**Background**

University groups that study grasping need a robotic hand they can command on a lab bench without first buying an arm. The product is a tendon-driven left hand with four fingers and a thumb, standing upright on its own bench stand. The buyer is an integrator who equips such labs. He sets up each hand for one group's experiments, and later repairs it there with hand tools.

**Goals**

- Adult size: at most 220 mm from wrist to longest fingertip, and a palm at most 90 mm wide.
- Five digits, each commanded on its own. A digit adapts to the object's shape without joint-by-joint programming, and opens by itself when released.
- Hold 0.2 kg at the tip of a straight finger, and 0.5 kg in a wrapping grasp, such as a full bottle about 65 mm across.
- Close any digit fully within 1 second.
- A 20 N push against a fingertip, from any side, neither breaks the hand nor tips the rig.
- A digit that is blocked at full command damages nothing.
- Worn tendons can be replaced without taking the digits apart.

**Constraints**

- The rig stands on a bench, not bolted down, within 500 x 750 mm and 700 mm high. One person carries it: at most 5 kg.
- Power comes from 230 V mains through a sealed supply of 6 V and 72 W. Commands come by USB from the lab's computer.
- A stop button cuts all motion. Nothing moves again after a stop or a power cut until someone restarts it on purpose.
- Dry indoor use, several hours a day, with people's hands close by.
- The wrist may be fixed.
- 10 rigs a year. This is mid-priced laboratory equipment: cost matters, but less than being able to repair and adapt it.

**Design reasoning**

**How much pull, and from where**

The longest lever is that of 0.2 kg, or 2 N, at the tip of a straight middle finger. With a 57 mm middle link, and the load's centre 24 mm up the end link, it is 81 mm from the lower pivot, so that pivot needs 2 x 81 = 162 N mm. In a finger of human depth the cord can run 5.7 mm in front of the pin's axis. With about 9 N mm for a return spring, that asks 171 / 5.7 = 30 N in the cord. The cord turns through some 215 degrees on its way. At a friction of 0.07 this costs a factor of 1.3, so I design for a working pull of 40 N.

I'd like the motors in the palm, but a standard servo is about 40 x 37 x 20 mm. Five lying flat need 7,400 mm², and a palm of 90 x 80 mm has 7,200 before any cord has its way. So the hand holds no motor and no wire, and five servos stand on the base below it. A spool of 12 mm radius turns a servo's steady 0.58 N m into 48 N.

A motor for each joint of the digits would mean eleven. Five stalled servos already draw 11.5 A of the supply's 12 A, and eleven would draw 25. One cord therefore works all the joints of a digit. A link that meets the object stops and the others close on, which is the adapting grasp the brief wants.

**Joints that open themselves**

Opening cords would double the ways through the wrist. I put a torsion spring round each pin instead. At the fingers' lower pivots and the thumb's two outer ones it has 0.7 mm wire, 10 mm mean diameter and 4 turns: 206,000 x 0.7⁴ / (64 x 10 x 4) = 19 N mm a radian. That is at most 12 N mm open and 42 shut, against 40 x 5.7 = 228 from the cord.

Each finger has two 90 degree hinges and the thumb has three, its root swinging 72 degrees. A plain 5 mm pin at a friction of 0.2 would eat 40 x 0.2 x 2.5 = 20 N mm, nearly a tenth of that 228, and at 40 N the fingertip has no tenth to spare. So each exposed pivot gets two shielded ball bearings, 695 or 623, in the cheeks of a fork. The dowel is pressed through the other link's tongue, and the spring lies in a slot in that tongue. The links' backs meet when the joint is open and their 45 degree fronts when it is shut, so no separate stop is needed.

The ring and little fingers stand on an outer palm that folds 15 degrees. The little finger's cord crosses that fold and draws it in, so the palm wraps too without a sixth motor.

The links and palms make fourteen shapes, with curved tunnels inside the palms and root links, at ten sets a year. Moulds are out of the question and milling can't reach the tunnels. I have them sintered in PA12. The process asks for ways to blow out the powder, and for stock in the bores that matter: bearing seats and pin bores are reamed, spring and cord holes drilled. The cord covers are printed PETG, the pads are cut from rubber sheet, and spacers and arbors are turned from acetal.

Each finger's root link stands on an 11 x 8 mm peg of the palm, held by one M3 screw, so the integrator can change a finger. A 20 N push at the middle fingertip, 134 mm above that screw, gives 2,680 N mm. Through the insert's hole 7 x 8² / 6 = 75 mm³ is left, or about 64 with the rounded corners off, so 42 MPa, where sintered PA12 breaks near 48. But the edge of the hole about doubles that, so it isn't shown to hold, and the peg must be made stronger round the insert.

**The cord's way, and a servo that is too strong**

The 0.7 mm braided polyethylene cord would saw into nylon. In the root and middle links, and from the fingers on into the palms, it slides in PTFE tube bent no tighter than 12 mm. At the sharp turns it lies on alumina eyelets. It leaves the wrist ring over polished stainless guides with a 2 mm round. All cords go in last, on a threading wire, so a worn one comes out the same way.

At stall a servo pulls 1.75 / 0.012 = 146 N, and I size the anchors for 110 N. Current limiting holds the pull to 48 N, but I don't want to rely on software alone. Each line therefore has a series spring of 0.48 N/mm, preloaded by 80 mm. It stays shut up to 39 N and reaches 65 N after another 55 mm. The servo's 270 degrees wind only 56.5 mm, and the cord's stretch takes the rest. The thumb's stroke, the longest, is 40 mm. A tensioner above the spring takes up slack in steps of 1.6 mm.

**A stand that its own cords try to fold**

Five cords at 40 N pull the ring down with 200 N, 220 mm from the post's axis: 44 N m at the corner. All five blocked make 325 N and 72 N m. Beam and post are 20 x 20 aluminium profile, which needs only sawing, a few holes and one milled end, and lets the integrator slide on his own fittings.

The corner is the weak point. If a nylon bracket held the beam by its two screws alone, 19 mm apart, each would press with 200 x 192 / 19 = 2.0 kN on 2.4 mm of nylon, some 210 MPa. An M5 screw through the post into the beam's core does better, but it pulls on a 10 mm lever: 325 x 210 / 10 = 6.8 kN, or 480 MPa of the 600 that A4-80 bears, before bending. So a 4 mm steel plate lies behind the corner on the bare profiles and takes over half the moment by my estimate. The bracket then mainly locates and covers.

The servo plate is 6 mm aluminium, laser-cut and bent once, with an arm that runs up to the post. The cords' pull closes through plate, arm, post and beam, and leaves the feet alone. Two cross rails carry the feet, 476 x 620 mm apart.

The stop button drops a relay that holds itself, so power doesn't return until the start button is pressed. The logic has its own fuse and stays alive. The stop station stands 19 mm in front of the spools' screws, so that a guard can pass between them. Beside the spools it would come within half a millimetre of the thumb's.

**Building it**

The springs and arbors go into the tongues, the forks are levered on, and the dowels push through; then come spacers and bearings. The thumb is pinned to the main palm first, because the index finger's root link shuts its pin in. The fingers go on their pegs and the folding palm comes last. The stand is built from the base upward, and the M5 tie is tightened before the joining plate. The finished hand drops onto the ring and takes two M5 screws from below.

**Against the brief**

- Hand size: length met, 201 of 220 mm to the fingertip. Width missed: the palm starts 78 mm across, but the root links carry it on to the knuckles, which spread to nearly 97 mm. The index and little fingers' root links must bring their knuckles at least 7 mm closer together, and the room between the curling fingers is then to be checked.
- Five separate, adapting digits that open by themselves: met by layout, except that the little finger's cord also folds the palm and so carries the ring finger with it; the buyer is to be asked if that will do. Opening is to be tested, because the weakest spring lifts an estimated 0.8 N against 0.5 N of hanging tensioner.
- 0.2 kg at a fingertip: to be tested. I estimate 2.3 N at the index finger at 48 N of pull, but only 2.0 N if friction is 0.1. If it falls short, that cord's bends in the palm must be eased.
- 0.5 kg in a wrapping grasp: to be tested.
- Closing: met, 0.6 s for the thumb's 190 degrees at the servo's 330 degrees a second, unloaded; at 40 N, 0.48 of its 1.75 N m, about 0.8 s.
- 20 N push, strength: not shown, with the peg at 42 MPa before the hole's notch; a stronger peg is to be worked out, then tested.
- 20 N push, tipping: missed. With 4.1 kg centred about 118 mm along the beam, the rig tips along the beam at 40 x 236 / 602 = 16 N. With the rails 430 mm apart it would be 14 N. Pushed on the pad it holds to about 26 N, from behind to about 21 N. The hand stands turned by 30 degrees, though, and a push square across the beam toward the front tips the rig at 21 x cos 30° = 18 N. Even 5 kg centred between feet 480 mm apart, all that the brief leaves room for, would stand only 49 x 240 / 602 = 19.5 N. So the rails must carry ballast, and the post must be shorter; how much shorter is to be worked out, together with the tensioners' room in the lines. The model that follows has neither this, nor the guard, nor the servos' cut-out, stronger pegs and narrower knuckles that this list asks for, and all of these hold up its release.
- Blocked digit: 65 N against anchors sized for 110 N; to be tested. With all five blocked, the joining plate's screws are close to slipping by my estimate, so their grip is to be worked out. If the current limit fails, the servo holds 0.78 N m against its steady 0.58, and needs a cut-out that doesn't rest on software.
- Tendon change: met by layout, with no pivot to open; threading the 0.7 mm cord through the 1 mm liners is to be tried.
- Repair with hand tools: not shown yet for the pressed dowels and bearings; to be tried.
- Bench space: met, 496 x 646 mm of 500 x 750, and 617 mm high of 700.
- Mass: an estimated 4.1 kg as modelled, which leaves 0.9 kg for the guard and the ballast; to be checked with both.
- Supply: 69 of its 72 W with all five stalled, so the stall current is to be measured. Commands: met, an Arduino Nano on the board takes them by USB.
- Restart: met by the circuit, to be proved on each rig. Stop: not shown, as the springs can still turn the unpowered servos, which have no brake; how far is to be worked out.
- Several hours a day: cord wear and the tie screw's fatigue are to be tested.
- People's hands close by: missed. The spools and lines run without a guard, at up to 65 N each. A fixed guard that comes off with a hand tool must enclose them, its weight counted in the 5 kg. Its height follows the post's; how it parts round the servo plate's arm and closes under the wrist ring is to be worked out with that. The rig is then to be tested.
- Cost: not costed.

Two limits of the grasp stay open: can the buyer's groups work with them? Thumb and finger pads never face each other, so there is no fingertip pinch. The closed fingers also leave about 33 to 40 mm to the palm, the little finger 14, so a thin rod isn't gripped. And no joint has a sensor: position is known only at the spools.

design.py (build123d, millimetres) builds the pieces and their assembly, and ends with product, the parts list, where each made piece names the folder of its shop programs. Its other words: bodies: what moves as one, the first standing still; joins: how the copies of a body hold; joints: a tree, each at 0 in the pose drawn; flexible: thin and springy; stops: copies that meet at the end of a range; couples: gears, screws, belts and cables; springs: their two ends; cables: drawn only; order: each copy with the way it comes from, and how far; show: about six seconds of the product at work; yearly: how many are made in a year; spec: the ratings, loads, sizes and flows of such a product; drives: what moves each axis; tools: tool points with their payload. Part 1 of 3:

FILE: design.py
"""A tendon-driven left hand on its bench stand: five digits, twelve hinges, five cords, five servos."""
import math
from bisect import bisect
from collections import defaultdict, namedtuple
from itertools import accumulate

from build123d import *


# ---- Fits and threads
GAP = 0.3  # between printed faces that pass each other
STRAIN, TIGHTEST = 0.01, 0.06  # a seat in nylon is reamed so much of its size under it, and no more than this
STOCK = 0.5  # a hole that is reamed or drilled afterwards is printed so much under its size: its piece's function takes this as its stock
SKIM = 0.02  # in the assembly such a hole is drawn only so much under its size
RUN = 0.06  # play of a pin that turns or slides in a reamed hole
LOOSE = 0.1  # play of a spacer or an arbor on its dowel
LEAD = 0.3  # lead-in chamfer
EDGE_BREAK = 0.3  # on the cut edges of the plates, which are brushed
PITCH = {2: 0.4, 3: 0.5, 4: 0.7, 5: 0.8, 13: 1}
CLEAR = {2: 2.4, 3: 3.4, 4: 4.5, 5: 5.5, 6: 6.6}
INSERT_LENGTH = {3: 4, 4: 4, 5: 8}
# The fold's set screw, the root screws, the screws of servos and spools, and the tensioners' studs and plugs get thread-locking adhesive

# ---- Loads, in N
PULL, ANCHOR, KNOCK = 40, 110, 20  # a cord's working pull, what its anchors hold, and a push against a fingertip

# ---- Return springs, graded to the cord's lever arms so that a free digit curls evenly:
# wire, mean radius, turns, legs in the link before and beyond, preload angle, width of its room, arbor
Spring = namedtuple("Spring", "name wire r turns legs preload room arbor")
ROOT_SPRING = Spring("Root spring", 0.9, 6.5, 4, (11, 9), 30, 5.1, 10.8)
RETURN_SPRING = Spring("Return spring", 0.7, 5, 4, (12, 12), 35, 4.2, 8.4)
TIP_SPRING = Spring("Tip spring", 0.6, 4, 5, (10, 10), 50, 4.2, 6.7)
FOLD_SPRING = Spring("Fold spring", 0.7, 4, 4, (12, 6), 45, 4.2, 6.7)
COIL_GAP, COIL_PLAY = 0.05, 0.8  # between the turns, and from the wire's middle to the wall round it
LEG_PLAY, LEG_FUNNEL, LEG_FUNNEL_LONG = 0.4, 2.2, 2.5
ARBOR_LENGTH, ARBOR_LEAD = 4, 0.8

# ---- Exposed pivots: over the cheeks, cheek radius, tongue radius, the cord's lever arm and its x, dowel, its length, bearing, inner ring
Pivot = namedtuple("Pivot", "width cheek tongue lever cord pin length bearing ring race spring")
LOWER = Pivot(18, 8, 5, 5.7, -2.8, 5, 18, 13, 7.6, "695", RETURN_SPRING)
UPPER = Pivot(17, 6.5, 4.4, 5, -2.8, 3, 16, 10, 5.2, "623", TIP_SPRING)
WIDE = Pivot(22, 8.5, 5, 6, 2.8, 5, 22, 13, 7.6, "695", RETURN_SPRING)
BEARING_WIDTH = 4  # 695 and 623
SHOULDER = 0.8  # behind each bearing
UNDERCUT, UNDERCUT_LONG = 0.2, 0.8  # a groove in front of the shoulder, where the reamer runs out
SPACER_LENGTH = SHOULDER + GAP - 0.05
BEND = 90  # travel of a finger hinge

# ---- Cords. Each ends in a doubled stopper knot, 3 across, or in a bowline
CORD, LANYARD = 0.7, 1
PALM_HOLE, CORD_HOLE = 2.6, 1.4  # straight and drilled: between two eyelets in the palm, and before a knot
DRILL_WAY = 20  # kept free before such a hole
MOUTH_BACK = 3  # each mouth stands back from its link's slanted face
KNOT_D, KNOT_DEEP = 4, 4.5
FINGER_KNOT, THUMB_KNOT = (5.8, 16), (7.8, 19.5)  # y and z of the knot's pocket, open in the back of an end link

# ---- In the links and palms a cord slides in PTFE tube, which is threaded into a printed tunnel and flared at each pivot
LINER_D, LINER_BORE, LINER_BEND, LINER_GRAMS = 2, 1, 12, 0.005  # the last a mm
FLARE_R, FLARE_TURN, FLARE_BACK = 2.5, 45, 1.2  # the flare's inner round, its angle, and its throat behind the cord's corner
MOUTH_D, MOUTH_LONG = 3.8, 3.6  # the room before a flare

# ---- Ceramic eyelets, where a cord turns sharply: at the thumb's root, the fold and the wrist:
# shank, its length, flange, its thickness, the turn that its mouth allows, and how far its face lies beyond the cord's corner
Eyelet = namedtuple("Eyelet", "name shank long flange thick turn beyond")
SMALL, LARGE = Eyelet("Small eyelet", 2.4, 2.5, 3.6, 1, 60, 0.7), Eyelet("Large eyelet", 3.2, 3, 5.6, 1.4, 90, -0.3)
EYELET_BORE, EYELET_ROUND, EYELET_ROOM = 1.2, 2, 0.4

# ---- The thumb's root
BARREL_R, BARREL_WIDTH = 8.5, 12.6
SOCKET_HALF = BARREL_WIDTH / 2 + GAP
THUMB_MOUTHS = ((3.4, -8, 12), (3.4, -5.2, -11.2))  # the cord's corners in the link and in the palm, in the root's frame
CORD_SLIT, LEG_SWEEP = 1.6, 140  # the cord's slit across the root, and the angle that the spring's leg needs
ROOT_SPRING_X = (ROOT_SPRING.room - BARREL_WIDTH) / 2
PALM_PIN, PALM_PIN_LENGTH = 3, 45  # one dowel for the thumb's root and one for the fold
PIN_SINK, PIN_SINK_DEEP = 3.6, 8  # the thumb's is dropped in from above, and the index finger shuts it in
LIP = 8.7  # from the root's axis to the lip that ends its travel
LIP_REACH = 11.6  # the link is no fuller than the lip allows, up to here

# ---- Fingers, in the hand's frame (x toward the little finger, y toward the back, z up from the ring). A root link is a palm bone: it stands on a peg, and one screw holds it.
# root (x, z), lower pivot from the root (x, z), fan angle, middle link's length, the peg's lean
Finger = namedtuple("Finger", "root reach fan middle lean")
FINGERS = {
    "Index": Finger((-22.5, 66.5), (-7, 44), -2.5, 53, -6),
    "Middle": Finger((-2.3, 66.5), (-2, 47.5), -5, 57, 0),
    "Ring": Finger((17.6, 66.5), (8.5, 43.5), 7, 49.5, 7),
    "Little": Finger((36, 60), (11.5, 38), 11, 30.5, 12),
}
SEAM_DOWN = 9  # from a root down to the seam on the palm
PARTINGS = ((-12.4, 0), (26.6, 10))  # x and lean of the seams between the feet of index and middle finger, and of ring and little finger
PEG_WIDE, PEG_Y, PEG_TOP, PEG_CORNER, PEG_LEAD = 11, (-0.5, 7.5), 6.5, 2, 0.6
ROOT_SCREW_X, ROOT_SCREW_SEAT, ROOT_SCREW_SINK, ROOT_SCREW_LENGTH = 1.2, -9.5, 6.2, 16
ROOT_FRONT = -10.4  # of a root link, at its cover
END_LENGTH = 30

# ---- Thumb: the base's axis, the middle pivot, the lean, the links
THUMB_BASE, THUMB_PIVOT, THUMB_LEAN = (-20.5, -3, 27), (-67.5, -3, 61), -44
THUMB_MIDDLE, THUMB_END = 41, 34
THUMB_SWING, THUMB_CLEAR_R = 72, 12.5

# ---- Skins: rows of (z, left, right, front, back, fullness); 2 is an ellipse, 6 nearly square
PALM_ROWS = [(-5, -20, 21, -14.2, 14.2, 2.3), (0, -22, 23, -14, 14, 2.4), (11, -26.5, 27.5, -13.6, 13.5, 2.6), (20, -31.5, 31, -13.2, 13, 2.8), (32, -31.5, 35, -12.6, 12.2, 3.3),
             (43, -31.2, 39.5, -11.8, 11.5, 4.2), (52, -31.7, 43.2, -11.2, 11, 6), (62, -32, 46, -10.7, 10.6, 7)]
# The palm bones begin inside the palm, side by side, and part above their screws
BONE_ROWS = {
    "Index": [(35, -31.4, -5, -12.4, 12, 3.6), (47, -31.4, -7.5, -11.5, 11.3, 4), (58.5, -32, -9.3, -10.9, 10.8, 4.2), (68, -31.8, -12.6, -10.6, 10.2, 4), (78, -32.6, -16, -10.4, 9.4, 3.6),
              (89, -34.2, -19, -10.4, 8.8, 3.4), (99.5, -35.8, -21.2, -10.1, 8.6, 3.4), (113.5, -37.2, -22, -9.3, 8.4, 3.6)],
    "Middle": [(35, -19, 13, -12.4, 12, 4.2), (47, -17.5, 12, -11.5, 11.3, 4.2), (58.5, -15.8, 10.6, -10.9, 10.8, 4.2), (68, -12.4, 7.2, -10.6, 10.2, 4), (78, -11, 5.2, -10.4, 9.4, 3.6),
               (91, -10.9, 4.3, -10.4, 8.8, 3.4), (103, -10.7, 4.1, -10.1, 8.6, 3.4), (117, -12.2, 3, -9.3, 8.4, 3.6)],
    "Ring": [(35, -1, 31, -12.4, 12, 4.2), (47, 1.5, 29.5, -11.5, 11.3, 4.2), (58.5, 3.8, 29.6, -10.9, 10.8, 4.2), (68, 8.6, 27.6, -10.6, 10.2, 4), (78, 11.6, 27.8, -10.4, 9.4, 3.6),
             (89, 14.4, 29.4, -10.4, 8.8, 3.4), (99, 17, 31.6, -10.1, 8.6, 3.4), (113, 18.9, 34.1, -9.3, 8.4, 3.6)],
    "Little": [(35, 13, 36.2, -12.4, 12, 3.2), (43, 17, 39.5, -11.8, 11.5, 3.6), (52, 21.5, 43.2, -11.2, 11, 4), (61, 26, 45.5, -10.7, 10.3, 4), (70, 30.6, 47.2, -10.4, 9.4, 3.6),
               (79, 34, 49.4, -10.4, 8.8, 3.4), (87, 37.4, 52, -10.1, 8.6, 3.4), (101, 40.5, 55.7, -9.3, 8.4, 3.6)],
}
PALM_BLEND = (35, 50)  # between these heights the palm's section turns into that of its four bones
END_ROWS = [(-1, -8.1, 8.1, -6.3, 6.8, 4), (3, -7.8, 7.8, -6.8, 6.8, 3.6), (9, -5.9, 5.9, -6.5, 6.3, 2.5), (14, -5.5, 5.5, -5.5, 5.9, 2.2), (20, -5.3, 5.3, -5, 5.8, 2.2), (END_LENGTH - 3.5, -5.1, 5.1, -4, 5.9, 2.4)]
THUMB_BASE_ROWS = [(-62, 3, 12, -6, 10.3, 4), (-55, -3, 13.5, -9.2, 10.4, 4), (-46, -7, 11, -10.6, 10, 3.6), (-36, -8, 8.2, -10.3, 9, 3.4), (-24, -8.6, 8.4, -9.7, 8.8, 3), (-11, -9.4, 9.4, -9.8, 9, 3), (2, -9.6, 9.6, -9.4, 9, 3.4)]
THUMB_MIDDLE_ROWS = [(-1, -10.6, 10.6, -8.2, 8.9, 4), (5, -10.2, 10.2, -9, 8.8, 3.6), (14, -7.6, 7.6, -9.4, 8.3, 3), (22, -7.2, 7.2, -9.2, 8.1, 2.8), (31, -8.4, 8.4, -9.4, 8.5, 3), (THUMB_MIDDLE + 1, -9.4, 9.4, -9.2, 9, 3.4)]
THUMB_END_ROWS = [(-1, -10.6, 10.6, -8.2, 8.9, 4), (4, -10.2, 10.2, -8.8, 8.8, 3.6), (12, -7.6, 7.6, -8.2, 8, 2.4), (20, -7.8, 7.8, -7.8, 7.8, 2), (THUMB_END - 6, -7.9, 7.9, -7.7, 7.8, 2)]
END_DOME, THUMB_DOME = 3.5, 6

# ---- Palm
SEAM_FOOT, SEAM_LEAN = (3.5, 0, 20), 5.5  # the long seam starts here and leans toward the little finger
CROSS_SEAM_Z, CROSS_SEAM, CROSS_SEAM_DEEP, CROSS_SEAM_END = 34.3, 0.8, 1.2, 2
FOLD, FOLD_AXIS, LUG_R, LUG_WIDTH = 15, (6.5, -5, 11), 4.7, 12
FOLD_PIN_TOP, FOLD_SCREW = 21, 6
SHELF_GAP = 0.5  # the outer palm stands on a thrust washer, so far above the main palm's shelf
SPIGOT = (40, 24, 2.6)
WRIST_SCREW_X, WRIST_SCREW, WRIST_SINK = -13, (7, 6.5), 11.2  # the first lies on the beam's axis; the second is countersunk

# ---- The cords' ways in the hand's frame
WRIST_Z = -4.6
LINER_X, LINER_ASIDE, THUMB_BEND = -3.2, -3.6, (4, -5.8, -33)  # a liner passes its root screw and its cover's screw; the thumb's bends below its cover
BENDS = {"Index": [(-24.5, -7.9, 54), (-6, -3.8, 38)], "Middle": [(-0.8, -5.5, 50)], "Ring": [(19, -2, 50)], "Little": [(30.5, -4.5, 48)]}  # of the liners in the palms, which keep them in place
CORNERS = {
    "Thumb": [(-7.5, -6.5, WRIST_Z)],
    "Index": [(-3.5, -1, WRIST_Z)],
    "Middle": [(1.5, -7.5, WRIST_Z)],
    "Little": [(25.5, 2.5, 22.5), (21.5, -6.5, 14.5), (13.5, -6.2, WRIST_Z)],  # it crosses the fold from back to front, and so draws it shut
    "Ring": [(19, 3.5, 21.5), (14.5, 0, WRIST_Z)],  # it crosses the fold toward the axis
}
# Their eyelets: the corner (0 is the one before these), the corner that its shank points to, its size, and the angle at which its pocket opens to a side
NOTCH, FRONT = 90, 180
PALM_EYELETS = {
    "Thumb": [(0, 1, LARGE, NOTCH), (1, 0, LARGE, None)],
    "Index": [(1, 0, LARGE, None)],
    "Middle": [(1, 0, LARGE, None)],
    "Little": [(1, 0, LARGE, None), (2, 3, SMALL, None), (3, 2, LARGE, None)],
    "Ring": [(1, 0, SMALL, None), (2, 1, LARGE, None)],
}
OUTER_DIGITS = ("Ring", "Little")

# ---- Pads: radius of the seat, thickness, height of the middle, length, wrap, turn about the link, corner
Pad = namedtuple("Pad", "seat thick at length wrap turn corner")
FINGER_PAD, THUMB_PAD = Pad(4.6, 1.5, 14.5, 10, 120, 0, 3), Pad(6.8, 1.5, 21, 15, 100, -35, 4.5)

# ---- Cord covers
COVER_WIDTH, COVER_THICK, COVER_SUNK, COVER_LONG, COVER_SHORT, COVER_CORNER = 6.2, 1.6, 1.2, 16, 9, 1.2
COVER_HIGH, COVER_LITTLE, COVER_ASIDE = 22, 18, 0.5  # above a finger's root, above the little finger's, and how far it lies off the middle
WINDOW, WINDOW_AT = (3, 4), (1.2, 4.6)  # under a long cover: the tunnel's powder is blown out here, and the liner is helped along
COVER_SCREW, COVER_SCREW_LENGTH, COVER_PILOT = 2, 6, 1.6

# ---- Stand
PROFILE, SLOT, SLOT_LIP, SLOT_WIDE, SLOT_DEEP, CORE_HOLE = 20, 6.2, 1.6, 11, 6.1, 4.2  # 20 x 20, slot 6
BEAM_Z = 410
HAND_X, HAND_TURN = 188, 30
SLEEVE_FACE, SLEEVE_WALL, SLEEVE_PLAY = 2.4, 2.4, 0.3
BRACKET_LEG, BRACKET_GUSSET, BRACKET_BLEND, BRACKET_PITCH = 50, 20, 10, 19
BRACKET_SCREWS = [(0, 0), (BRACKET_PITCH, 0), (2 * BRACKET_PITCH, 0), (0, -BRACKET_PITCH), (0, -2 * BRACKET_PITCH)]
# A steel joining plate lies in the bracket's open back, on the bare profiles, and shares the cords' moment with the tie
JOINER_THICK, JOINER_WIDE, JOINER_TIP, JOINER_LEG, JOINER_CORNER = 4, 19.5, 14, 102, 3
JOINER_SCREWS = [(0, 0), *(spot for k in (1, 4, 5) for spot in ((k * BRACKET_PITCH, 0), (0, -k * BRACKET_PITCH)))]
RING_R, RING_HIGH, RING_BLEND = 38, 19, 14
SOCKET_X, SOCKET_LENGTH, SOCKET_END, SOCKET_SCREW_X = 125, 19, 2, 134.5
RING_BOTTOM = BEAM_Z - PROFILE / 2 - SLEEVE_FACE
RING_TOP = RING_BOTTOM + RING_HIGH
BEAM_END = SOCKET_X + SOCKET_LENGTH - SOCKET_END
TENON, TENON_TOP = 38, 2.9  # the beam runs on inside the ring, milled down to this height above its axis, and the first wrist screw goes through it
FAN, FAN_TOP, FAN_ANGLES = [(15.5, 11), (9.2, 11), (9.2, 2), (-6.5, 1), (-6.5, -12)], -3.4, (22, 96)  # the cords' room in the ring, open below: inner corners, ceiling, and its ends at the rim
CORE, CORE_THREAD, TIE_SINK = PROFILE - 2 * SLOT_DEEP, 14, 8.8  # M5 screws go into the cores: one through the post into the beam
FOOT_D, FOOT_HIGH, FOOT_SEAT, FOOT_INSET = 20, 16, 2.8, 10
RAIL_X, RAIL_Y = (-118, 358), (-275, 365)  # as far apart as the bench space allows, with the rig's mass midway
CAP_THICK, CAP_PIN, CAP_PIN_LENGTH = 3, 4.35, 6  # an end cap covers each sawn end; its pin is pressed into the core
RAIL_SCREWS = [(RAIL_X[0], -28), (RAIL_X[0], 28), (RAIL_X[1], -13), (RAIL_X[1], 43)]
BASE_THICK, BASE_CORNER = 6, 10
BASE_OUTLINE = [(-128, -40), (-128, 40), (-3, 40), (-3, 130), (310, 130), (310, 55), (368, 55), (368, -25), (90, -25), (90, -130), (5, -130), (5, -40)]
BASE_WINDOWS = [((15, 89), (45, 120)), ((105, 181), (54, 120)), ((197, 293), (50, 120)), ((25, 70), (-110, -80))]  # under the supply, its wires, the board and the stop station
DECK = FOOT_HIGH
BASE_Z = DECK - BASE_THICK
SHOE_FLANGE, SHOE_THICK, SHOE_HIGH, SHOE_PITCH, SHOE_SCREWS_Z = (76, 44), 8, 80, (62, 28), (20, 65)

# ---- Cord guides on the ring's rim
GUIDE_FIRST, GUIDE_STEP, GUIDE_ROWS = 30, 14, (-15.5, -6.5)
GUIDE_HEAD_D, GUIDE_HEAD, GUIDE_SHANK_D, GUIDE_SHANK, GUIDE_BORE, GUIDE_EDGE = 7, 3, 4, 6, 1.3, 0.3
GUIDE_GLUE = 0.08  # room for the adhesive, taken off the shank
GUIDE_ROUND = 2  # the mouth is one polished round, tangent to the bore, that runs on over the head's crest to its edge
GUIDE_INLET = 50  # the same round flares the inner end to this angle
MOUTH_THROAT, INLET_THROAT = GUIDE_HEAD - GUIDE_ROUND, GUIDE_ROUND * math.sin(math.radians(GUIDE_INLET)) - GUIDE_SHANK  # where the rounds leave the bore
GUIDE_CREST = GUIDE_BORE / 2 + GUIDE_ROUND

# ---- Lines: guide, x of the spool's tangent, then from the guide: end of the cord's loop, centre of the tensioner; its turn about the line
Run = namedtuple("Run", "guide spool loop drop turn")
LINES = {
    "Thumb": Run(0, 85, 16, 80, 0),
    "Index": Run(1, 135, 90, 137, 90),
    "Middle": Run(2, 174, 17, 82, 90),
    "Ring": Run(4, 211, 80, 121, -90),
    "Little": Run(3, 268, 16, 64, 0),
}
LOOP_R, LOOP_LONG, LANYARD_R = 2.2, 13, 3.1

# ---- Tensioner and series spring
DISC_D, DISC_THICK, DISC_FLAT, CHAMBER_D, CHAMBER_DEEP = 21, 8.4, 9.8, 11.6, 7.2
BOSS_D, BOSS_TOP_D, BOSS = 16, 10, 3.8  # on its back, round the insert for the drum's screw
DRUM_D, DRUM_CORE, DRUM_FLANGE, KNOB, FLUTES, FLUTE_D = 11, 7, 1.2, 3.5, 10, 1.4  # the knob stands out of the chamber
DRUM_LENGTH = CHAMBER_DEEP + KNOB
DOGS, DOG, DOG_HIGH, DOG_R = 8, 1.4, 1, 4  # on the chamber's floor: number, width, height, inner radius
DRUM_HOLE, DRUM_HOLE_AT, DRUM_KNOT = 1.3, 4.1, (3, 2.6)  # the lanyard's end comes out into a pocket in the knob's side, and is knotted
NUT, WASHER, LOCK_WASHER = 3.2, 0.8, 1.2  # M4
EYE_D, EYE_THICK, EYE_HOLE, EYE_RISE, EYE_COLLAR = 10, 4.6, 5, 4.2, 6.5  # an M4 eye bolt
LANYARD_HOLE, LANYARD_AT = 1.8, (4.8, -1.5)  # down through the disc's rim, beside the nut
EYE_STUD, CASE_STUD = 8, LOCK_WASHER + INSERT_LENGTH[4]
RELIEF, RELIEF_D = 1.2, 3.1  # at the root of an M4 stud
CASE_D, CASE_LENGTH, CASE_BORE, CASE_CAP, CASE_DOME, CASE_THREAD = 15, 132, 12, 3, 4, 13
PLUG_HEAD, PLUG_LENGTH, PLUG_BORE, PLUG_MOUTH, PLUG_EDGE = 3, 8, 1.6, 4, 0.5
PLUG_RELIEF, PLUG_RELIEF_D, PLUG_START = 1.5, 11.6, 0.7  # of its thread
PLUNGER_D, PLUNGER_HEAD, PLUNGER_STEM_D, PLUNGER_STEM, PLUNGER_KNOT, PLUNGER_FLOOR, PLUNGER_BORE = 11.4, 4, 8.2, 62, 3, 3, 4.5
# The spring is the overload guard. It stays shut up to 39 N, and takes a blocked digit's whole servo travel at 65 N
SERIES_WIRE, SERIES_D, SERIES_COILS, SERIES_PRELOAD = 1.2, 11.5, 40, 80
SERIES_LENGTH = CASE_LENGTH - CASE_CAP - PLUNGER_HEAD - PLUG_LENGTH
SERIES_TRAVEL = SERIES_LENGTH - PLUNGER_STEM
SERIES_RATE = 81500 * SERIES_WIRE ** 4 / (8 * (SERIES_D - SERIES_WIRE) ** 3 * SERIES_COILS)  # N a mm
BLOCKED = round(SERIES_RATE * (SERIES_PRELOAD + SERIES_TRAVEL))

# ---- Servo bank: five standard servos with horns and spools on a bent plate, whose arm props the post against the cords' pull
SERVO_LENGTH, SERVO_WIDTH, SERVO_EARS, SERVO_EAR, SERVO_HOLES, SERVO_UP, SERVO_DOWN, SERVO_AXIS = 40.4, 20, 54.5, 2.5, (49.5, 10), 10, 26.7, 10.1
SERVO_COLLAR, SPLINE_D, SPLINE_HIGH, SPLINE_TEETH = 1.6, 5.9, 3.8, 25
SERVO_MID = SERVO_AXIS - SERVO_LENGTH / 2
SPLINE_TOP = SERVO_UP + SERVO_COLLAR + SPLINE_HIGH
HORN_D, HORN_THICK, HORN_CIRCLE, HORN_TOP = 20, 2.5, 14, SPLINE_TOP + 1.2
SPOOL_R, SPOOL_D, SPOOL_GROOVE, SPOOL_FLANGE, SPOOL_PILOT = 12, 29, 4, 1.8, 1.5
SPOOL_LENGTH = SPOOL_GROOVE + 2 * SPOOL_FLANGE
PLATE_X, PLATE_THICK, PLATE_HIGH, PLATE_FLANGE, PLATE_BEND, PLATE_CORNER = (80, 297), 6, 80, 40, 9, 4
PLATE_Y, SERVO_Z = -PROFILE / 2 - PLATE_THICK, 72
SPOOL_Y = PLATE_Y - HORN_TOP - SPOOL_LENGTH / 2
PLATE_SCREWS = [(x, PLATE_Y + 22) for x in (122, 166, 204, 251)]  # a key reaches them between the servos
ARM_TOP, ARM_TOE, ARM_WIDE, ARM_LUG = BEAM_Z - DECK - 100, 205, 28, 90  # height above the base, x where its upper edge meets the plate, width, length along the post
ARM_SCREWS_Z = [DECK + ARM_TOP - ARM_LUG / 2 + k * (ARM_LUG / 2 - 10) for k in (-1, 0, 1)]
SERVO_RATED, SERVO_STALL, SERVO_SPEED = 0.58, 1.75, 330  # N m and degrees a second at 6 V

# ---- Electrics
BOARD, BOARD_THICK, BOARD_HOLES, BOARD_AT, STANDOFF = (120, 64), 1.6, (112, 56), (245, 92), 8
SERVO_SOCKETS, POWER_TERMINAL, STOP_TERMINAL, TERMINAL_PITCH = [(x, -16) for x in range(-7, 46, 13)], (-54, -10), (-54, 12), 5.08
SUPPLY, SUPPLY_AT, SUPPLY_HOLES, SUPPLY_EAR, SUPPLY_RELIEF = (134, 60, 36), (52, 82), (90, 72), 3, 10
STOP_CABLE, CLIP_AT, CLIP_WIDTH, CLIP_THICK, CLIP_SCREW = 5, (120, 33), 10, 1.2, 10.5
SERVO_WIRE, SOCKET_PITCH, SOCKET_FLOOR, SOCKET_HIGH, SERVO_PLUG_HIGH = 1.3, 2.54, 2.4, 8.8, 15
GLAND_NUT = 5
STOP_AT, STOP_BOX, STOP_BASE, STOP_HIGH, STOP_WALL, STOP_HOLES, STOP_TRAVEL = (48, -95), 68, 27, 53, 2.5, ((-20, -27), (20, 27)), 5

UP, DOWN = (Align.CENTER, Align.CENTER, Align.MIN), (Align.CENTER, Align.CENTER, Align.MAX)
FAR = 60
ALONG_X = Rot(0, 90, 0)  # lays a part's z along a hinge's x
FACING = Rot(90, 0, 0)  # lays a part's z toward the front
FLIP = Rot(180, 0, 0)


def sin(degrees):
    return math.sin(math.radians(degrees))


def cos(degrees):
    return math.cos(math.radians(degrees))


def tan(degrees):
    return math.tan(math.radians(degrees))


def tight(d):
    """A seat as reamed: twice as tight as reamer and pin scatter, and within the strain that nylon bears."""
    return d - min(STRAIN * d, TIGHTEST)


def point(at, *p):
    return (at * Pos(*p)).position


def way(at, *p):
    return (point(at, *p) - at.position).normalized()


def both_sides(at, x):
    """Two places on a hinge's axis, x from the middle, with z pointing outward."""
    return [at * Pos(side * x, 0, 0) * Rot(0, side * 90, 0) for side in (-1, 1)]


# ---- Frames. In a hinge's frame x is the axis, z runs along the link beyond it, and -y is the palm side.
HAND = Pos(HAND_X, 0, RING_TOP) * Rot(0, 0, HAND_TURN)
ROOTS = {name: Pos(f.root[0], 0, f.root[1]) for name, f in FINGERS.items()}
ROOTS["Thumb"] = Pos(THUMB_BASE) * Rot(0, -90, 0)
THUMB_KNUCKLE = ROOTS["Thumb"].inverse() * Pos(THUMB_PIVOT) * Rot(0, THUMB_LEAN, 0)
SEAM = Pos(SEAM_FOOT) * Rot(0, SEAM_LEAN, 0)
FOLD_HINGE = SEAM * Pos(FOLD_AXIS) * Rot(0, 90, 0)
FOLD_MOUTH, FOLD_BORE = FOLD_HINGE * Pos(FOLD_AXIS[2] - SHELF_GAP, 0, 0) * ALONG_X, FOLD_AXIS[2] + FOLD_PIN_TOP + 1
FOLD_FOOT = FOLD_HINGE * Pos(PALM_PIN_LENGTH - FOLD_PIN_TOP, 0, 0) * ALONG_X  # the pin's lower end, with z pointing down
PALM_TOP = FINGERS["Index"].root[1] - SEAM_DOWN
INNER_PARTING, OUTER_PARTING = (Pos(x, 0, PALM_TOP) * Rot(0, lean, 0) for x, lean in PARTINGS)
THUMB_PIN = Pos(*THUMB_BASE[:2], PALM_TOP)  # the mouth of its bore
THUMB_WASHER = both_sides(ROOTS["Thumb"], BARREL_WIDTH / 2)[0]  # the top of the thumb's thrust washer, with z pointing down
WRIST_SCREWS = [(WRIST_SCREW_X * cos(HAND_TURN), -WRIST_SCREW_X * sin(HAND_TURN)), WRIST_SCREW]


def middle_length(digit):
    return THUMB_MIDDLE if digit == "Thumb" else FINGERS[digit].middle


def knuckle_of(digit):
    """The first exposed pivot, in the root's frame."""
    return THUMB_KNUCKLE if digit == "Thumb" else Pos(FINGERS[digit].reach[0], 0, FINGERS[digit].reach[1]) * Rot(0, FINGERS[digit].fan, 0)


def guide_at(k):
    """A cord guide in the ring's frame: z points out of the rim, y up."""
    return Rot(0, 0, GUIDE_FIRST + k * GUIDE_STEP) * Pos(0, -RING_R, GUIDE_ROWS[k % 2]) * FACING


def pivots(digit):
    return (WIDE, WIDE) if digit == "Thumb" else (LOWER, UPPER)


def aimed(corner, toward):
    """A frame at a corner, with z pointing away from another and y toward the back."""
    out = (Vector(corner) - Vector(toward)).normalized()
    return Plane(corner, x_dir=Vector(0, 1, 0).cross(out), z_dir=out).location


def eyelet_at(e, corner, toward):
    """An eyelet's face."""
    return aimed(corner, toward) * Pos(0, 0, e.beyond)


def cord_mouth(p, side):
    """The cord's corner at a pivot: side 1 in the link beyond it, -1 in the one before."""
    return (p.cord, -p.lever, side * (p.lever + MOUTH_BACK))


def peg_at(name):
    """In the root's frame: z runs along the peg, from the screw's axis."""
    return Pos(ROOT_SCREW_X, 0, 0) * Rot(0, FINGERS[name].lean, 0)


def on_screw(y):
    """A place on the root screw's axis, with z toward the front."""
    return Pos(ROOT_SCREW_X, y, 0) * FACING


def link_way(digit, link):
    """The cord's corners in a digit's first (0) or second (1) link, from its pivot's mouth toward the wrist."""
    near, far = pivots(digit)
    if link == 1:
        return [point(Pos(0, 0, middle_length(digit)), *cord_mouth(far, -1)), Vector(cord_mouth(near, 1))]
    mouth = point(knuckle_of(digit), *cord_mouth(near, -1))
    if digit == "Thumb":
        return [mouth, point(THUMB_KNUCKLE, *THUMB_BEND), Vector(THUMB_MOUTHS[0])]
    screw = cover_at(digit, 0)[0].position
    return [mouth, *[Vector(screw.X + LINER_ASIDE, -near.lever, screw.Z)] * (digit in OUTER_DIGITS), Vector(LINER_X, -near.lever, 0)]


def seat_end(e):
    """From the cord's corner to the bottom of its eyelet's seat."""
    return e.thick + e.long + GAP - e.beyond


def palm_way(digit):
    """The cord's corners on to the wrist, in the hand's frame: from the thumb's root, or from the last bend of a finger's liner."""
    before = [point(ROOTS[digit], *THUMB_MOUTHS[1])] if digit == "Thumb" else [point(ROOTS[digit], *link_way(digit, 0)[-1]), *BENDS[digit]]
    return [Vector(corner) for corner in (before[-1], *CORNERS[digit])]


def liner_way(digit, link):
    """A liner's corners in its link's frame, and the eyelet that it ends on, if any. A finger's first one runs on through the palm."""
    corners = link_way(digit, link)
    if link == 1:
        return corners, None
    if digit == "Thumb":
        return corners, SMALL
    return [*corners, *(point(ROOTS[digit].inverse(), *corner) for corner in (*BENDS[digit], CORNERS[digit][0]))], PALM_EYELETS[digit][0][2]


def liner_path(digit, link, past=0):
    """From its flare's throat to the other, or to its eyelet's shank; and the frames of the flares' throats, with z pointing out."""
    corners, e = liner_way(digit, link)
    ends = [aimed(corners[0], corners[1]) * Pos(0, 0, -FLARE_BACK), aimed(corners[-1], corners[-2]) * Pos(0, 0, GAP - seat_end(e) if e else -FLARE_BACK)]
    return bent([point(ends[0], 0, 0, past), *corners[1:-1], point(ends[1], 0, 0, past)], LINER_BEND), ends[:1 if e else 2]


def thumb_eyelet():
    """Its face in the thumb's root link."""
    return eyelet_at(SMALL, *link_way("Thumb", 0)[:-3:-1])


def in_outer_palm(digit, corner):
    return digit in OUTER_DIGITS and corner < 2


def palm_eyelets(outer):
    """Size, face and open side of each eyelet of one palm."""
    return [(e, eyelet_at(e, palm_way(digit)[k], palm_way(digit)[toward]), side) for digit, row in PALM_EYELETS.items() for k, toward, e, side in row if in_outer_palm(digit, k) == outer]


def palm_holes():
    """The main palm's straight holes from eyelet to eyelet, drilled from below: start, end and size."""
    holes = []
    for digit, upper in (("Thumb", LARGE), ("Little", SMALL)):
        top, wrist = palm_way(digit)[-2:]
        run = (top - wrist).normalized()
        holes.append((wrist + run * seat_end(LARGE), top - run * seat_end(upper), PALM_HOLE))
    return holes


def folded(corner, angle):
    """A point of the hand's frame, turned about the fold."""
    return point(FOLD_HINGE * Rot(angle, 0, 0) * FOLD_HINGE.inverse(), *corner)


def bent(corners, radius):
    """A path of straights and arcs round the corners."""
    corners = [Vector(c) for c in corners]
    edges, start = [], corners[0]
    for a, b, c in zip(corners, corners[1:], corners[2:]):
        into, out = (b - a).normalized(), (c - b).normalized()
        reach = radius * tan(into.get_angle(out) / 2)
        edges += [Edge.make_line(start, b - into * reach), Edge.make_tangent_arc(b - into * reach, into, start := b + out * reach)]
    return edges + [Edge.make_line(start, corners[-1])]


# ---- Features that many pieces share. Each works on the part that is being built.
def outline(z, left, right, front, back, fullness):
    """Close points round a full, rounded outline at height z."""
    def bulge(v):
        return math.copysign(abs(v) ** (2 / fullness), v)

    return [Vector((left + right + (right - left) * bulge(-sin(a / 4))) / 2, (front + back + (back - front) * bulge(cos(a / 4))) / 2, z) for a in range(1441)]


def section(fine, count):
    """The face inside an outline, through points at even steps round it."""
    run = [0, *accumulate((b - a).length for a, b in zip(fine, fine[1:]))]
    spots = [(bisect(run, s := run[-1] * k / count) - 1, s) for k in range(count)]
    points = [fine[i] + (fine[i + 1] - fine[i]) * ((s - run[i]) / (run[i + 1] - run[i])) for i, s in spots]
    return Face(Wire([Edge.make_spline(points, periodic=True, parameters=list(range(count + 1)))]))


def even(rows, count=14):
    """Rows at even steps, on curves that pass through the given ones and never overshoot them."""
    steps = [math.hypot(b[0] - a[0], max(abs(v - u) for u, v in zip(a[1:5], b[1:5]))) for a, b in zip(rows, rows[1:])]
    rates = [[(v - u) / h for u, v in zip(a, b)] for a, b, h in zip(rows, rows[1:], steps)]
    slopes = [rates[0], *([2 * p * q / (p + q) if p * q > 0 else 0 for p, q in zip(a, b)] for a, b in zip(rates, rates[1:])), rates[-1]]
    out = []
    for i in range(count):
        s, k = i * sum(steps) / (count - 1), 0
        while k < len(steps) - 1 and s > steps[k]:
            s, k = s - steps[k], k + 1
        t, h = s / steps[k], steps[k]
        out.append([(1 + 2 * t) * (1 - t) ** 2 * a + t * (1 - t) ** 2 * h * p + t * t * (3 - 2 * t) * b + t * t * (t - 1) * h * q for a, b, p, q in zip(rows[k], rows[k + 1], slopes[k], slopes[k + 1])])
    return out


def domed(rows, rise):
    """The rows, closed by a dome beyond the last."""
    z, left, right, front, back, fullness = rows[-1]
    x, y = (left + right) / 2, (front + back) / 2
    return rows + [(z + rise * sin(a), x + (left - x) * cos(a), x + (right - x) * cos(a), y + (front - y) * cos(a), y + (back - y) * cos(a), fullness) for a in (20, 40, 60, 78)]


def skin(rows, at=Location(), count=14, round_count=32):
    loft([at * section(outline(*row), round_count) for row in even(rows, count)])


def row_at(rows, z):
    """The row at height z, on the curves through the given ones."""
    fine = even(rows, 100)
    k = min(max(bisect([row[0] for row in fine], z), 1), len(fine) - 1)
    a, b = fine[k - 1], fine[k]
    return [u + (v - u) * (z - a[0]) / (b[0] - a[0]) for u, v in zip(a, b)]


def surface(row, x, side):
    """The y of a row's front (-1) or back (1) at x."""
    _, left, right, front, back, fullness = row
    return (front + back + side * (back - front) * max(1 - abs((2 * x - left - right) / (right - left)) ** fullness, 0) ** (1 / fullness)) / 2


def palm_outline(z):
    """Toward the fingers, the palm's plain section swells into the four bones', with a shallow furrow between each two."""
    row, (low, high) = row_at(PALM_ROWS, z), PALM_BLEND
    if z <= low:
        return outline(*row)
    bones, t = [row_at(rows, z) for rows in BONE_ROWS.values()], min((z - low) / (high - low), 1)
    left, right, points = bones[0][1], bones[-1][2], []
    for p in outline(*row):
        x, side = left + (p.X - row[1]) * (right - left) / (row[2] - row[1]), math.copysign(1, 2 * p.Y - row[3] - row[4])
        y = side * max(side * surface(bone, x, side) for bone in bones)
        points.append(p + (Vector(x, y, z) - p) * t * t * (3 - 2 * t))
    return points


def palm_skin(count=20):
    low, high = PALM_ROWS[0][0], PALM_ROWS[-1][0]
    loft([section(palm_outline(low + (high - low) * k / (count - 1)), 96) for k in range(count)])


def block(at, x, y, z, mode=Mode.SUBTRACT):
    """A box between two values each of x, y and z."""
    with Locations(at * Pos(sum(x) / 2, sum(y) / 2, sum(z) / 2)):
        Box(abs(x[1] - x[0]), abs(y[1] - y[0]), abs(z[1] - z[0]), mode=mode)


def roller(at, radius, x, mode=Mode.SUBTRACT):
    """A cylinder on a hinge's axis, between two values of x."""
    with Locations(at * Pos(sum(x) / 2, 0, 0) * ALONG_X):
        Cylinder(radius, abs(x[1] - x[0]), mode=mode)


def side_cut(at, corners, x=(-FAR, FAR), mode=Mode.SUBTRACT):
    """A polygon of (y, z), drawn along a hinge's axis."""
    face = Face(Wire.make_polygon([point(at, x[0], y, z) for y, z in corners]))
    extrude(face, x[1] - x[0], dir=way(at, 1, 0, 0), mode=mode)


def turned(at, profile, mode=Mode.ADD):
    """A polygon of (radius, z), turned about z."""
    face = Face(Wire.make_polygon([point(at, r, 0, z) for r, z in profile]))
    revolve(face, Axis(at.position, way(at, 0, 0, 1)), mode=mode)


def bore(at, d, depth, lead=0, above=0, pointed=False):
    """A hole down from at, with a lead-in; above: how far its mouth is cleared. Its bottom is flat, or a drill's point."""
    mouth = [(d / 2 + lead, above)] * bool(above) + [(d / 2 + lead, 0)] + [(d / 2, -lead)] * bool(lead)
    turned(at, [(0, above), *mouth, (d / 2, -depth), (0, -depth - 0.3 * d * pointed)], Mode.SUBTRACT)


def reamed_bore(at, d, depth, stock, **more):
    """With its stock left in, the lead-in reaches as much deeper."""
    bore(at, d - stock, depth, LEAD + stock / 2, **more)


def channel(a, b, d):
    """A straight hole between two points, run on a little past both."""
    bore(aimed(a, b) * Pos(0, 0, GAP), d, (Vector(b) - Vector(a)).length + 2 * GAP)


def drilled_way(a, b, d, stock):
    """A cord's straight hole, and the drill's way to its start."""
    channel(a, b, d - stock)
    bore(aimed(a, b) * FLIP * Pos(0, 0, -GAP / 2), d + RUN, DRILL_WAY)


def eyelet_seat(e, face, side):
    """The seat of an eyelet's shank, and the pocket through which it goes in: along its axis, or from one side."""
    back, d = face * Pos(0, 0, -e.thick), e.flange + EYELET_ROOM
    bore(back, e.shank + GAP, e.long + GAP)
    if side is None:
        bore(back * FLIP, d, 2 * d)
    else:
        with BuildSketch() as pocket:
            Circle(d / 2)
            Rectangle(d, DRILL_WAY, align=(Align.CENTER, Align.MIN))
        extrude(back * Rot(0, 0, side) * pocket.sketch, e.thick + e.long + EYELET_ROOM, mode=Mode.SUBTRACT)


def flare(throat, bore, mode):
    """A liner's flare, or with no bore its seat."""
    centre, outer = LINER_BORE / 2 + FLARE_R, FLARE_R - (LINER_D - LINER_BORE) / 2
    lip, rim = ((centre - r * cos(FLARE_TURN), r * sin(FLARE_TURN)) for r in (FLARE_R, outer))
    with BuildSketch(Plane.XZ, mode=Mode.PRIVATE) as wall:
        with BuildLine():
            TangentArc((LINER_D / 2, 0), rim, tangent=(0, 1))
            if bore:
                Line(rim, lip)
                TangentArc((bore / 2, 0), lip, tangent=(0, 1))
            else:
                Polyline(rim, (MOUTH_D / 2, rim[1]), (MOUTH_D / 2, FLARE_BACK + MOUTH_LONG), (0, FLARE_BACK + MOUTH_LONG), (0, 0))
            Line((bore / 2, 0), (LINER_D / 2, 0))
        make_face()
    revolve(throat * wall.sketch, Axis(throat.position, way(throat, 0, 0, 1)), mode=mode)


def tube(edges, d, bore=0, at=Location(), mode=Mode.ADD):
    with BuildSketch(Plane(edges[0] @ 0, z_dir=edges[0] % 0), mode=Mode.PRIVATE) as ring:
        Circle(d / 2)
        if bore:
            Circle(bore / 2, mode=Mode.SUBTRACT)
    sweep(at * ring.sketch, at * Wire(edges), mode=mode)


def tunnel(digit, link, at=Location()):
    """The printed way of a liner."""
    tube(liner_path(digit, link, FLARE_BACK)[0], LINER_D + GAP, at=at, mode=Mode.SUBTRACT)


def rise(s):
    return s.turns * (s.wire + COIL_GAP)


def leg_at(at, s, side):
    """Where a spring's leg leaves its coil, with z pointing away from its tip: side 1 in the link beyond the hinge, -1 in the one before."""
    return at * Pos(side * rise(s) / 2, s.r, 0) * Rot(90 + 90 * side, 0, 0)


def leg_deep(s, side):
    return s.legs[side > 0] + 0.8


def leg_bore(s):
    return s.wire + LEG_PLAY


def leg_hole(at, s, side, stock, mouth=2.5):
    """With a funnel that starts where the leg meets the nylon, and room for the drill before it."""
    r, room, funnel, deep = (leg_bore(s) - stock) / 2, (leg_bore(s) + GAP) / 2, LEG_FUNNEL / 2, leg_deep(s, side)
    turned(leg_at(at, s, side), [(0, s.r), (room, s.r), (room, 0), (funnel, 0), (funnel, -mouth), (r, -mouth - LEG_FUNNEL_LONG), (r, -deep), (0, -deep - 0.6 * r)], Mode.SUBTRACT)


def fork_half(p):
    return p.width / 2 - BEARING_WIDTH - SHOULDER


def fork(p, stock):
    """The near end of a link: two round cheeks with bearing seats. Its flat back stops it open, its slanted front shut."""
    at, inner = Location(), fork_half(p)
    side_cut(at, [(FAR, 0), (0, 0), (-FAR, FAR), (-FAR, -FAR), (FAR, -FAR)])
    for cheek in both_sides(at, inner):
        high = p.width / 2 - inner
        add(cheek * fillet_top(p.cheek, high, 0.8))
    roller(at, max(p.tongue + GAP, p.spring.r + COIL_PLAY), (-inner, inner))
    for seat in both_sides(at, p.width / 2):
        reamed_bore(seat, tight(p.bearing), BEARING_WIDTH, stock)
        bore(seat * Pos(0, 0, UNDERCUT_LONG - BEARING_WIDTH), p.bearing + 2 * UNDERCUT, UNDERCUT_LONG)
        bore(seat, p.bearing - 2 * SHOULDER, BEARING_WIDTH + SHOULDER)
    leg_hole(at, p.spring, 1, stock)


def fillet_top(radius, high, edge):
    disc = Solid.make_cylinder(radius, high)
    return disc.fillet(edge, [disc.edges().sort_by(Axis.Z)[-1]])


def tongue(p, at, stock):
    """The far end of a link: a slotted tongue that grips the dowel and holds the spring."""
    half, s = fork_half(p) - GAP, p.spring
    side_cut(at, [(FAR, 0), (0, 0), (-FAR, -FAR), (-FAR, FAR), (FAR, FAR)])
    for x in ((half, FAR), (-FAR, -half)):
        roller(at, p.cheek + GAP, x)
        block(at, x, (0, FAR), (-p.cheek * 0.55, FAR))
    roller(at, p.tongue, (-half, half), Mode.ADD)
    roller(at, s.r + COIL_PLAY, (-s.room / 2, s.room / 2))
    for mouth in both_sides(at, half):
        reamed_bore(mouth, tight(p.pin), half, stock)
    leg_hole(at, s, -1, stock)


def root_slit(at):
    """For the cord's span across the thumb's root."""
    (x, y1, z1), (_, y0, z0) = THUMB_MOUTHS
    side_cut(at, [(y1 + CORD_SLIT / 2, z1), (y0 + CORD_SLIT / 2, z0), (y0 - CORD_SLIT / 2, z0), (y0 - 10, z0 + 5), (y0 - 10, z1)], (x - CORD_SLIT / 2, x + CORD_SLIT / 2))


def barrel(stock):
    """The thumb's root: a barrel that bears on its pin from side to side. The spring lies in a ring groove round its hub."""
    at, half, s = Location(), BARREL_WIDTH / 2, ROOT_SPRING
    block(at, (-FAR, FAR), (-FAR, -LIP), (-FAR, LIP_REACH))  # the flat that meets the palm's lip
    roller(at, BARREL_R, (-half, half), Mode.ADD)
    groove = (-half - 1, s.room - half)
    roller(at, s.r + COIL_PLAY, groove)
    block(at, groove, (s.r - leg_bore(s) / 2, s.r + leg_bore(s) / 2), (0, leg_deep(s, 1)))  # one leg goes in from the side
    side_cut(at, [(FAR, 0), (0, 0), (FAR * cos(LEG_SWEEP), -FAR * sin(LEG_SWEEP)), (FAR, -FAR)], (-half - 1, leg_bore(s) + 0.1 - half))  # the other sweeps through here
    roller(at, s.arbor / 2, (-half, s.room - half), Mode.ADD)
    for mouth in both_sides(at, half):
        reamed_bore(mouth, PALM_PIN + RUN, half, stock)
    root_slit(at)


def peg_shape(name, play=0):
    """In the root's frame. The screw draws its front against the link, so all its play is at the sides and the back."""
    front, back = PEG_Y
    with BuildPart(mode=Mode.PRIVATE) as peg:
        with BuildSketch(Plane.XY.offset(PEG_TOP + 2 * play)):
            with Locations((0, front)):
                RectangleRounded(PEG_WIDE + play, back - front + play, PEG_CORNER, align=(Align.CENTER, Align.MIN))
        extrude(amount=-PEG_TOP - 2 * play - SEAM_DOWN - 3)
        chamfer(peg.edges().group_by(Axis.Z)[-1], PEG_LEAD)
    return peg.part.moved(peg_at(name))


def insert_hole(at, m, through):
    bore(at, m + 1, INSERT_LENGTH[m])
    bore(at, CLEAR[m], through)


def cover_at(digit, link):
    """The floor of a cover's recess on a digit's first (0) or second (1) link, and the cover's length."""
    if digit == "Thumb":
        at = [THUMB_KNUCKLE * Pos(0.5, -9.7, -24), Pos(0, -9.4, THUMB_MIDDLE / 2)][link]
    elif link == 0:
        (x, z), high = FINGERS[digit].reach, COVER_LITTLE if digit == "Little" else COVER_HIGH
        at = Pos(x * 0.9 * high / z + COVER_ASIDE, ROOT_FRONT, high) * Rot(0, math.degrees(math.atan2(x, z)), 0)
    else:
        at = Pos(0, -8.7, FINGERS[digit].middle * 0.52)
    return at * FACING * Pos(0, 0, -COVER_SUNK), COVER_SHORT if (digit, link) == ("Little", 1) else COVER_LONG


def cord_way(digit, link):
    """A link's tunnel with the seats of its liner's flares; the cover's recess, and a window from it to the tunnel."""
    edges, throats = liner_path(digit, link)
    tunnel(digit, link)
    for throat in throats:
        flare(throat, 0, Mode.SUBTRACT)
    at, length = cover_at(digit, link)
    with BuildSketch() as recess:
        RectangleRounded(COVER_WIDTH + GAP, length + GAP, COVER_CORNER)
    extrude(at * recess.sketch, 4, mode=Mode.SUBTRACT)
    bore(at, COVER_PILOT, COVER_SCREW_LENGTH)
    if length == COVER_LONG:
        window = at * Pos(math.copysign(WINDOW_AT[0], pivots(digit)[0].cord), WINDOW_AT[1], 0)
        reach = Wire(edges).closest_points(window.position)[0] - window.position
        extrude(window * Face.make_rect(*WINDOW), reach.length, dir=reach.normalized(), mode=Mode.SUBTRACT)

def pad_shape(pad, grow=0, out=0):
    """A strip of sheet with round corners, laid round a link's z."""
    wrap = pad.wrap + 2 * math.degrees(grow / pad.seat)
    with BuildPart(mode=Mode.PRIVATE) as strip:
        with BuildSketch(Plane.XZ):
            with Locations((pad.seat, pad.at)):
                Rectangle(pad.thick + out, pad.length + 2 * grow, align=(Align.MIN, Align.CENTER))
        revolve(axis=Axis.Z, revolution_arc=wrap)
        fillet([e for e in strip.edges().filter_by(GeomType.LINE) if abs(e.length - pad.thick - out) < 1e-3], pad.corner + grow)
    return strip.part.rotate(Axis.Z, pad.turn - 90 - wrap / 2)


def knot_at(knot):
    return Pos(0, *knot) * Rot(-90, 0, 0)


def knot_seat(knot):
    return point(knot_at(knot), 0, 0, 0.5 - KNOT_DEEP)


def fingertip(p, pad, knot, stock):
    """The pad's recess, and behind it the pocket for the cord's knot. The cord doesn't slide here, and runs straight in when the link is bent."""
    add(pad_shape(pad, 0.15, 3.5), mode=Mode.SUBTRACT)
    bore(knot_at(knot), KNOT_D, KNOT_DEEP, above=1)
    block(Location(), (p.cord - CORD_SLIT / 2, p.cord + CORD_SLIT / 2), (-FAR, 0.8 - p.lever), (p.lever - 1.5, p.lever + MOUTH_BACK))
    mouth = Vector(cord_mouth(p, 1))
    bore(aimed(mouth, knot_seat(knot)), CORD_HOLE - stock, (knot_seat(knot) - mouth).length + 0.3, 0.5 + stock / 2, above=p.lever)


# ---- The hand
def root_link(name, stock):
    """A palm bone. Its foot carries on the palm's skin, and has a mortise for the palm's peg."""
    hand, (x, y, _) = ROOTS[name].inverse(), FOLD_AXIS
    parting, side = {"Index": (INNER_PARTING, 1), "Middle": (INNER_PARTING, -1), "Ring": (OUTER_PARTING, 1), "Little": (OUTER_PARTING, -1)}[name]
    with BuildPart() as link:
        skin(BONE_ROWS[name], hand, 20, 48)
        block(Location(), (-FAR, FAR), (-FAR, FAR), (-FAR, -SEAM_DOWN))
        block(hand * parting, (-side * GAP / 2, side * FAR), (-FAR, FAR), (-FAR, 2 * SEAM_DOWN))  # the flat toward its neighbour
        if name == "Middle":
            block(hand * SEAM, (-GAP / 2, FAR), (-FAR, FAR), (0, FAR))
            fold_pocket(hand)
        if name == "Ring":  # it passes the middle finger as the palm folds
            for angle in (0, FOLD):
                block(hand * SEAM * Pos(x, y, 0) * Rot(0, 0, angle), (-FAR, GAP / 2 - x), (-FAR, FAR), (0, FAR))
        add(peg_shape(name, GAP), mode=Mode.SUBTRACT)
        bore(on_screw(ROOT_SCREW_SEAT), CLEAR[3], PEG_Y[0] - ROOT_SCREW_SEAT + GAP)
        bore(on_screw(ROOT_SCREW_SEAT) * FLIP, ROOT_SCREW_SINK, 3)
        tongue(LOWER, knuckle_of(name), stock)
        cord_way(name, 0)
    return link.part


def middle_link(name, stock):
    z = FINGERS[name].middle
    rows = [(-1, 8.6, -7.7, 8.4, 4), (5, 8.3, -8.6, 8.3, 3.8), (z * 0.38, 6.4, -8.9, 7.8, 3.3), (z * 0.6, 5.9, -8.5, 7.3, 3.3), (z - 7, 6.5, -7.9, 6.9, 3.4), (z + 1, 6.8, -7.4, 6.8, 3.4)]
    with BuildPart() as link:
        skin([(high, -half, half, front, back, n) for high, half, front, back, n in rows])
        fork(LOWER, stock)
        tongue(UPPER, Pos(0, 0, z), stock)
        cord_way(name, 1)
    return link.part


def make_index_root_link(stock=SKIM):
    return root_link("Index", stock)


def make_middle_root_link(stock=SKIM):
    return root_link("Middle", stock)


def make_ring_root_link(stock=SKIM):
    return root_link("Ring", stock)


def make_little_root_link(stock=SKIM):
    return root_link("Little", stock)


def make_index_middle_link(stock=SKIM):
    return middle_link("Index", stock)


def make_middle_middle_link(stock=SKIM):
    return middle_link("Middle", stock)


def make_ring_middle_link(stock=SKIM):
    return middle_link("Ring", stock)


def make_little_middle_link(stock=SKIM):
    return middle_link("Little", stock)


def make_end_link(stock=SKIM):
    with BuildPart() as link:
        skin(domed(END_ROWS, END_DOME), count=24)
        fork(UPPER, stock)
        fingertip(UPPER, FINGER_PAD, FINGER_KNOT, stock)
    return link.part


def make_thumb_root_link(stock=SKIM):
    at, half = Location(), BARREL_WIDTH / 2
    with BuildPart() as link:
        skin(THUMB_BASE_ROWS, THUMB_KNUCKLE, 18)
        block(at, (-FAR, FAR), (-FAR, FAR), (-FAR, 0))
        block(at, (-FAR, -half), (-FAR, FAR), (-FAR, FAR))
        roller(at, THUMB_CLEAR_R, (half, FAR))  # it swings round the palm's edge
        block(at, (half, FAR), (4, FAR), (-FAR, THUMB_CLEAR_R - 1))
        tongue(WIDE, THUMB_KNUCKLE, stock)
        barrel(stock)
        cord_way("Thumb", 0)
        eyelet_seat(SMALL, thumb_eyelet(), FRONT)
    return link.part


def make_thumb_middle_link(stock=SKIM):
    with BuildPart() as link:
        skin(THUMB_MIDDLE_ROWS)
        fork(WIDE, stock)
        tongue(WIDE, Pos(0, 0, THUMB_MIDDLE), stock)
        cord_way("Thumb", 1)
    return link.part


def make_thumb_end_link(stock=SKIM):
    with BuildPart() as link:
        skin(domed(THUMB_END_ROWS, THUMB_DOME), count=24)
        fork(WIDE, stock)
        fingertip(WIDE, THUMB_PAD, THUMB_KNOT, stock)
    return link.part


def cradle(stock):
    """For the thumb's barrel: its back lip stops the thumb open, its front lip shut."""
    at, x = ROOTS["Thumb"], (-SOCKET_HALF, SOCKET_HALF)
    lip = (-LIP * cos(THUMB_SWING), -LIP * sin(THUMB_SWING))
    far = (lip[0] - 25 * sin(THUMB_SWING), lip[1] + 25 * cos(THUMB_SWING))
    roller(at, BARREL_R + GAP + 0.1, x)
    side_cut(at, [(25, 0), (0, 0), lip, far, (far[0], 25), (25, 25)], x)
    root_slit(at)
    leg_hole(at * Pos(ROOT_SPRING_X, 0, 0), ROOT_SPRING, -1, stock, 6)
    bore(THUMB_WASHER * FLIP, UPPER.ring + GAP, SPACER_LENGTH)  # the thrust washer's recess
    bore(THUMB_PIN, PIN_SINK, PIN_SINK_DEEP)
    reamed_bore(THUMB_PIN * Pos(0, 0, -PIN_SINK_DEEP), PALM_PIN + RUN, PALM_PIN_LENGTH + GAP - PIN_SINK_DEEP, stock, pointed=True)


def bone_seat(name):
    """A peg, with the insert for the root screw."""
    add(peg_shape(name).moved(ROOTS[name]))
    insert_hole(ROOTS[name] * on_screw(PEG_Y[0]), 3, PEG_Y[1] - PEG_Y[0])
    tunnel(name, 0, ROOTS[name])


def fold_pocket(at=Location(), steps=6):
    """The outer palm's front corner swings in under the main palm's skin, so the seam stays shut. The pocket's floor ends the fold."""
    x, y, _ = FOLD_AXIS
    axis, faces = at * SEAM * Pos(x, y, 0), []
    for k in range(steps + 1):
        z = (PALM_TOP + 1 - SEAM_FOOT[2]) * k / steps
        seam = point(SEAM, 0, 0, z)
        front = min((p for p in palm_outline(seam.Z) if p.Y < 0), key=lambda p: abs(p.X - seam.X)).Y
        r = math.hypot(x, front - y) + GAP
        corner = math.degrees(math.asin(x / r))
        arc = [(-r * sin(corner + a), -r * cos(corner + a), z) for a in (-FOLD, FOLD)]
        middle, heel = (-r * sin(corner), -r * cos(corner), z), (1 - x, 1 / tan(FOLD) + x * tan(FOLD / 2), z)
        faces.append(axis * Face(Wire([Edge.make_three_point_arc(arc[0], middle, arc[1]), Edge.make_line(arc[1], heel), Edge.make_line(heel, arc[0])])))
    loft(faces, ruled=True, mode=Mode.SUBTRACT)


def palm_ways(outer):
    """One palm's eyelet seats, and a cone of room round each span that moves with the fold."""
    for e, face, side in palm_eyelets(outer):
        eyelet_seat(e, face, side)
    for digit in OUTER_DIGITS:
        still, moving = palm_way(digit)[1:3][::1 if outer else -1]
        middle = folded(moving, -FOLD / 2 if outer else FOLD / 2)
        long, sway = (middle - still).length, (middle - moving).length
        if outer or digit == "Little":
            r = SMALL.flange / 2
            side = [(0, -r), (r, -r)]
        else:  # the ring finger's span comes out of a shank, whose seat is kept whole
            r = PALM_HOLE / 2
            side = [(0, 0), (r, 0), (r, -2 * LARGE.long)]
        turned(aimed(still, middle), [*side, (r + sway, -long), (0, -long)], Mode.SUBTRACT)
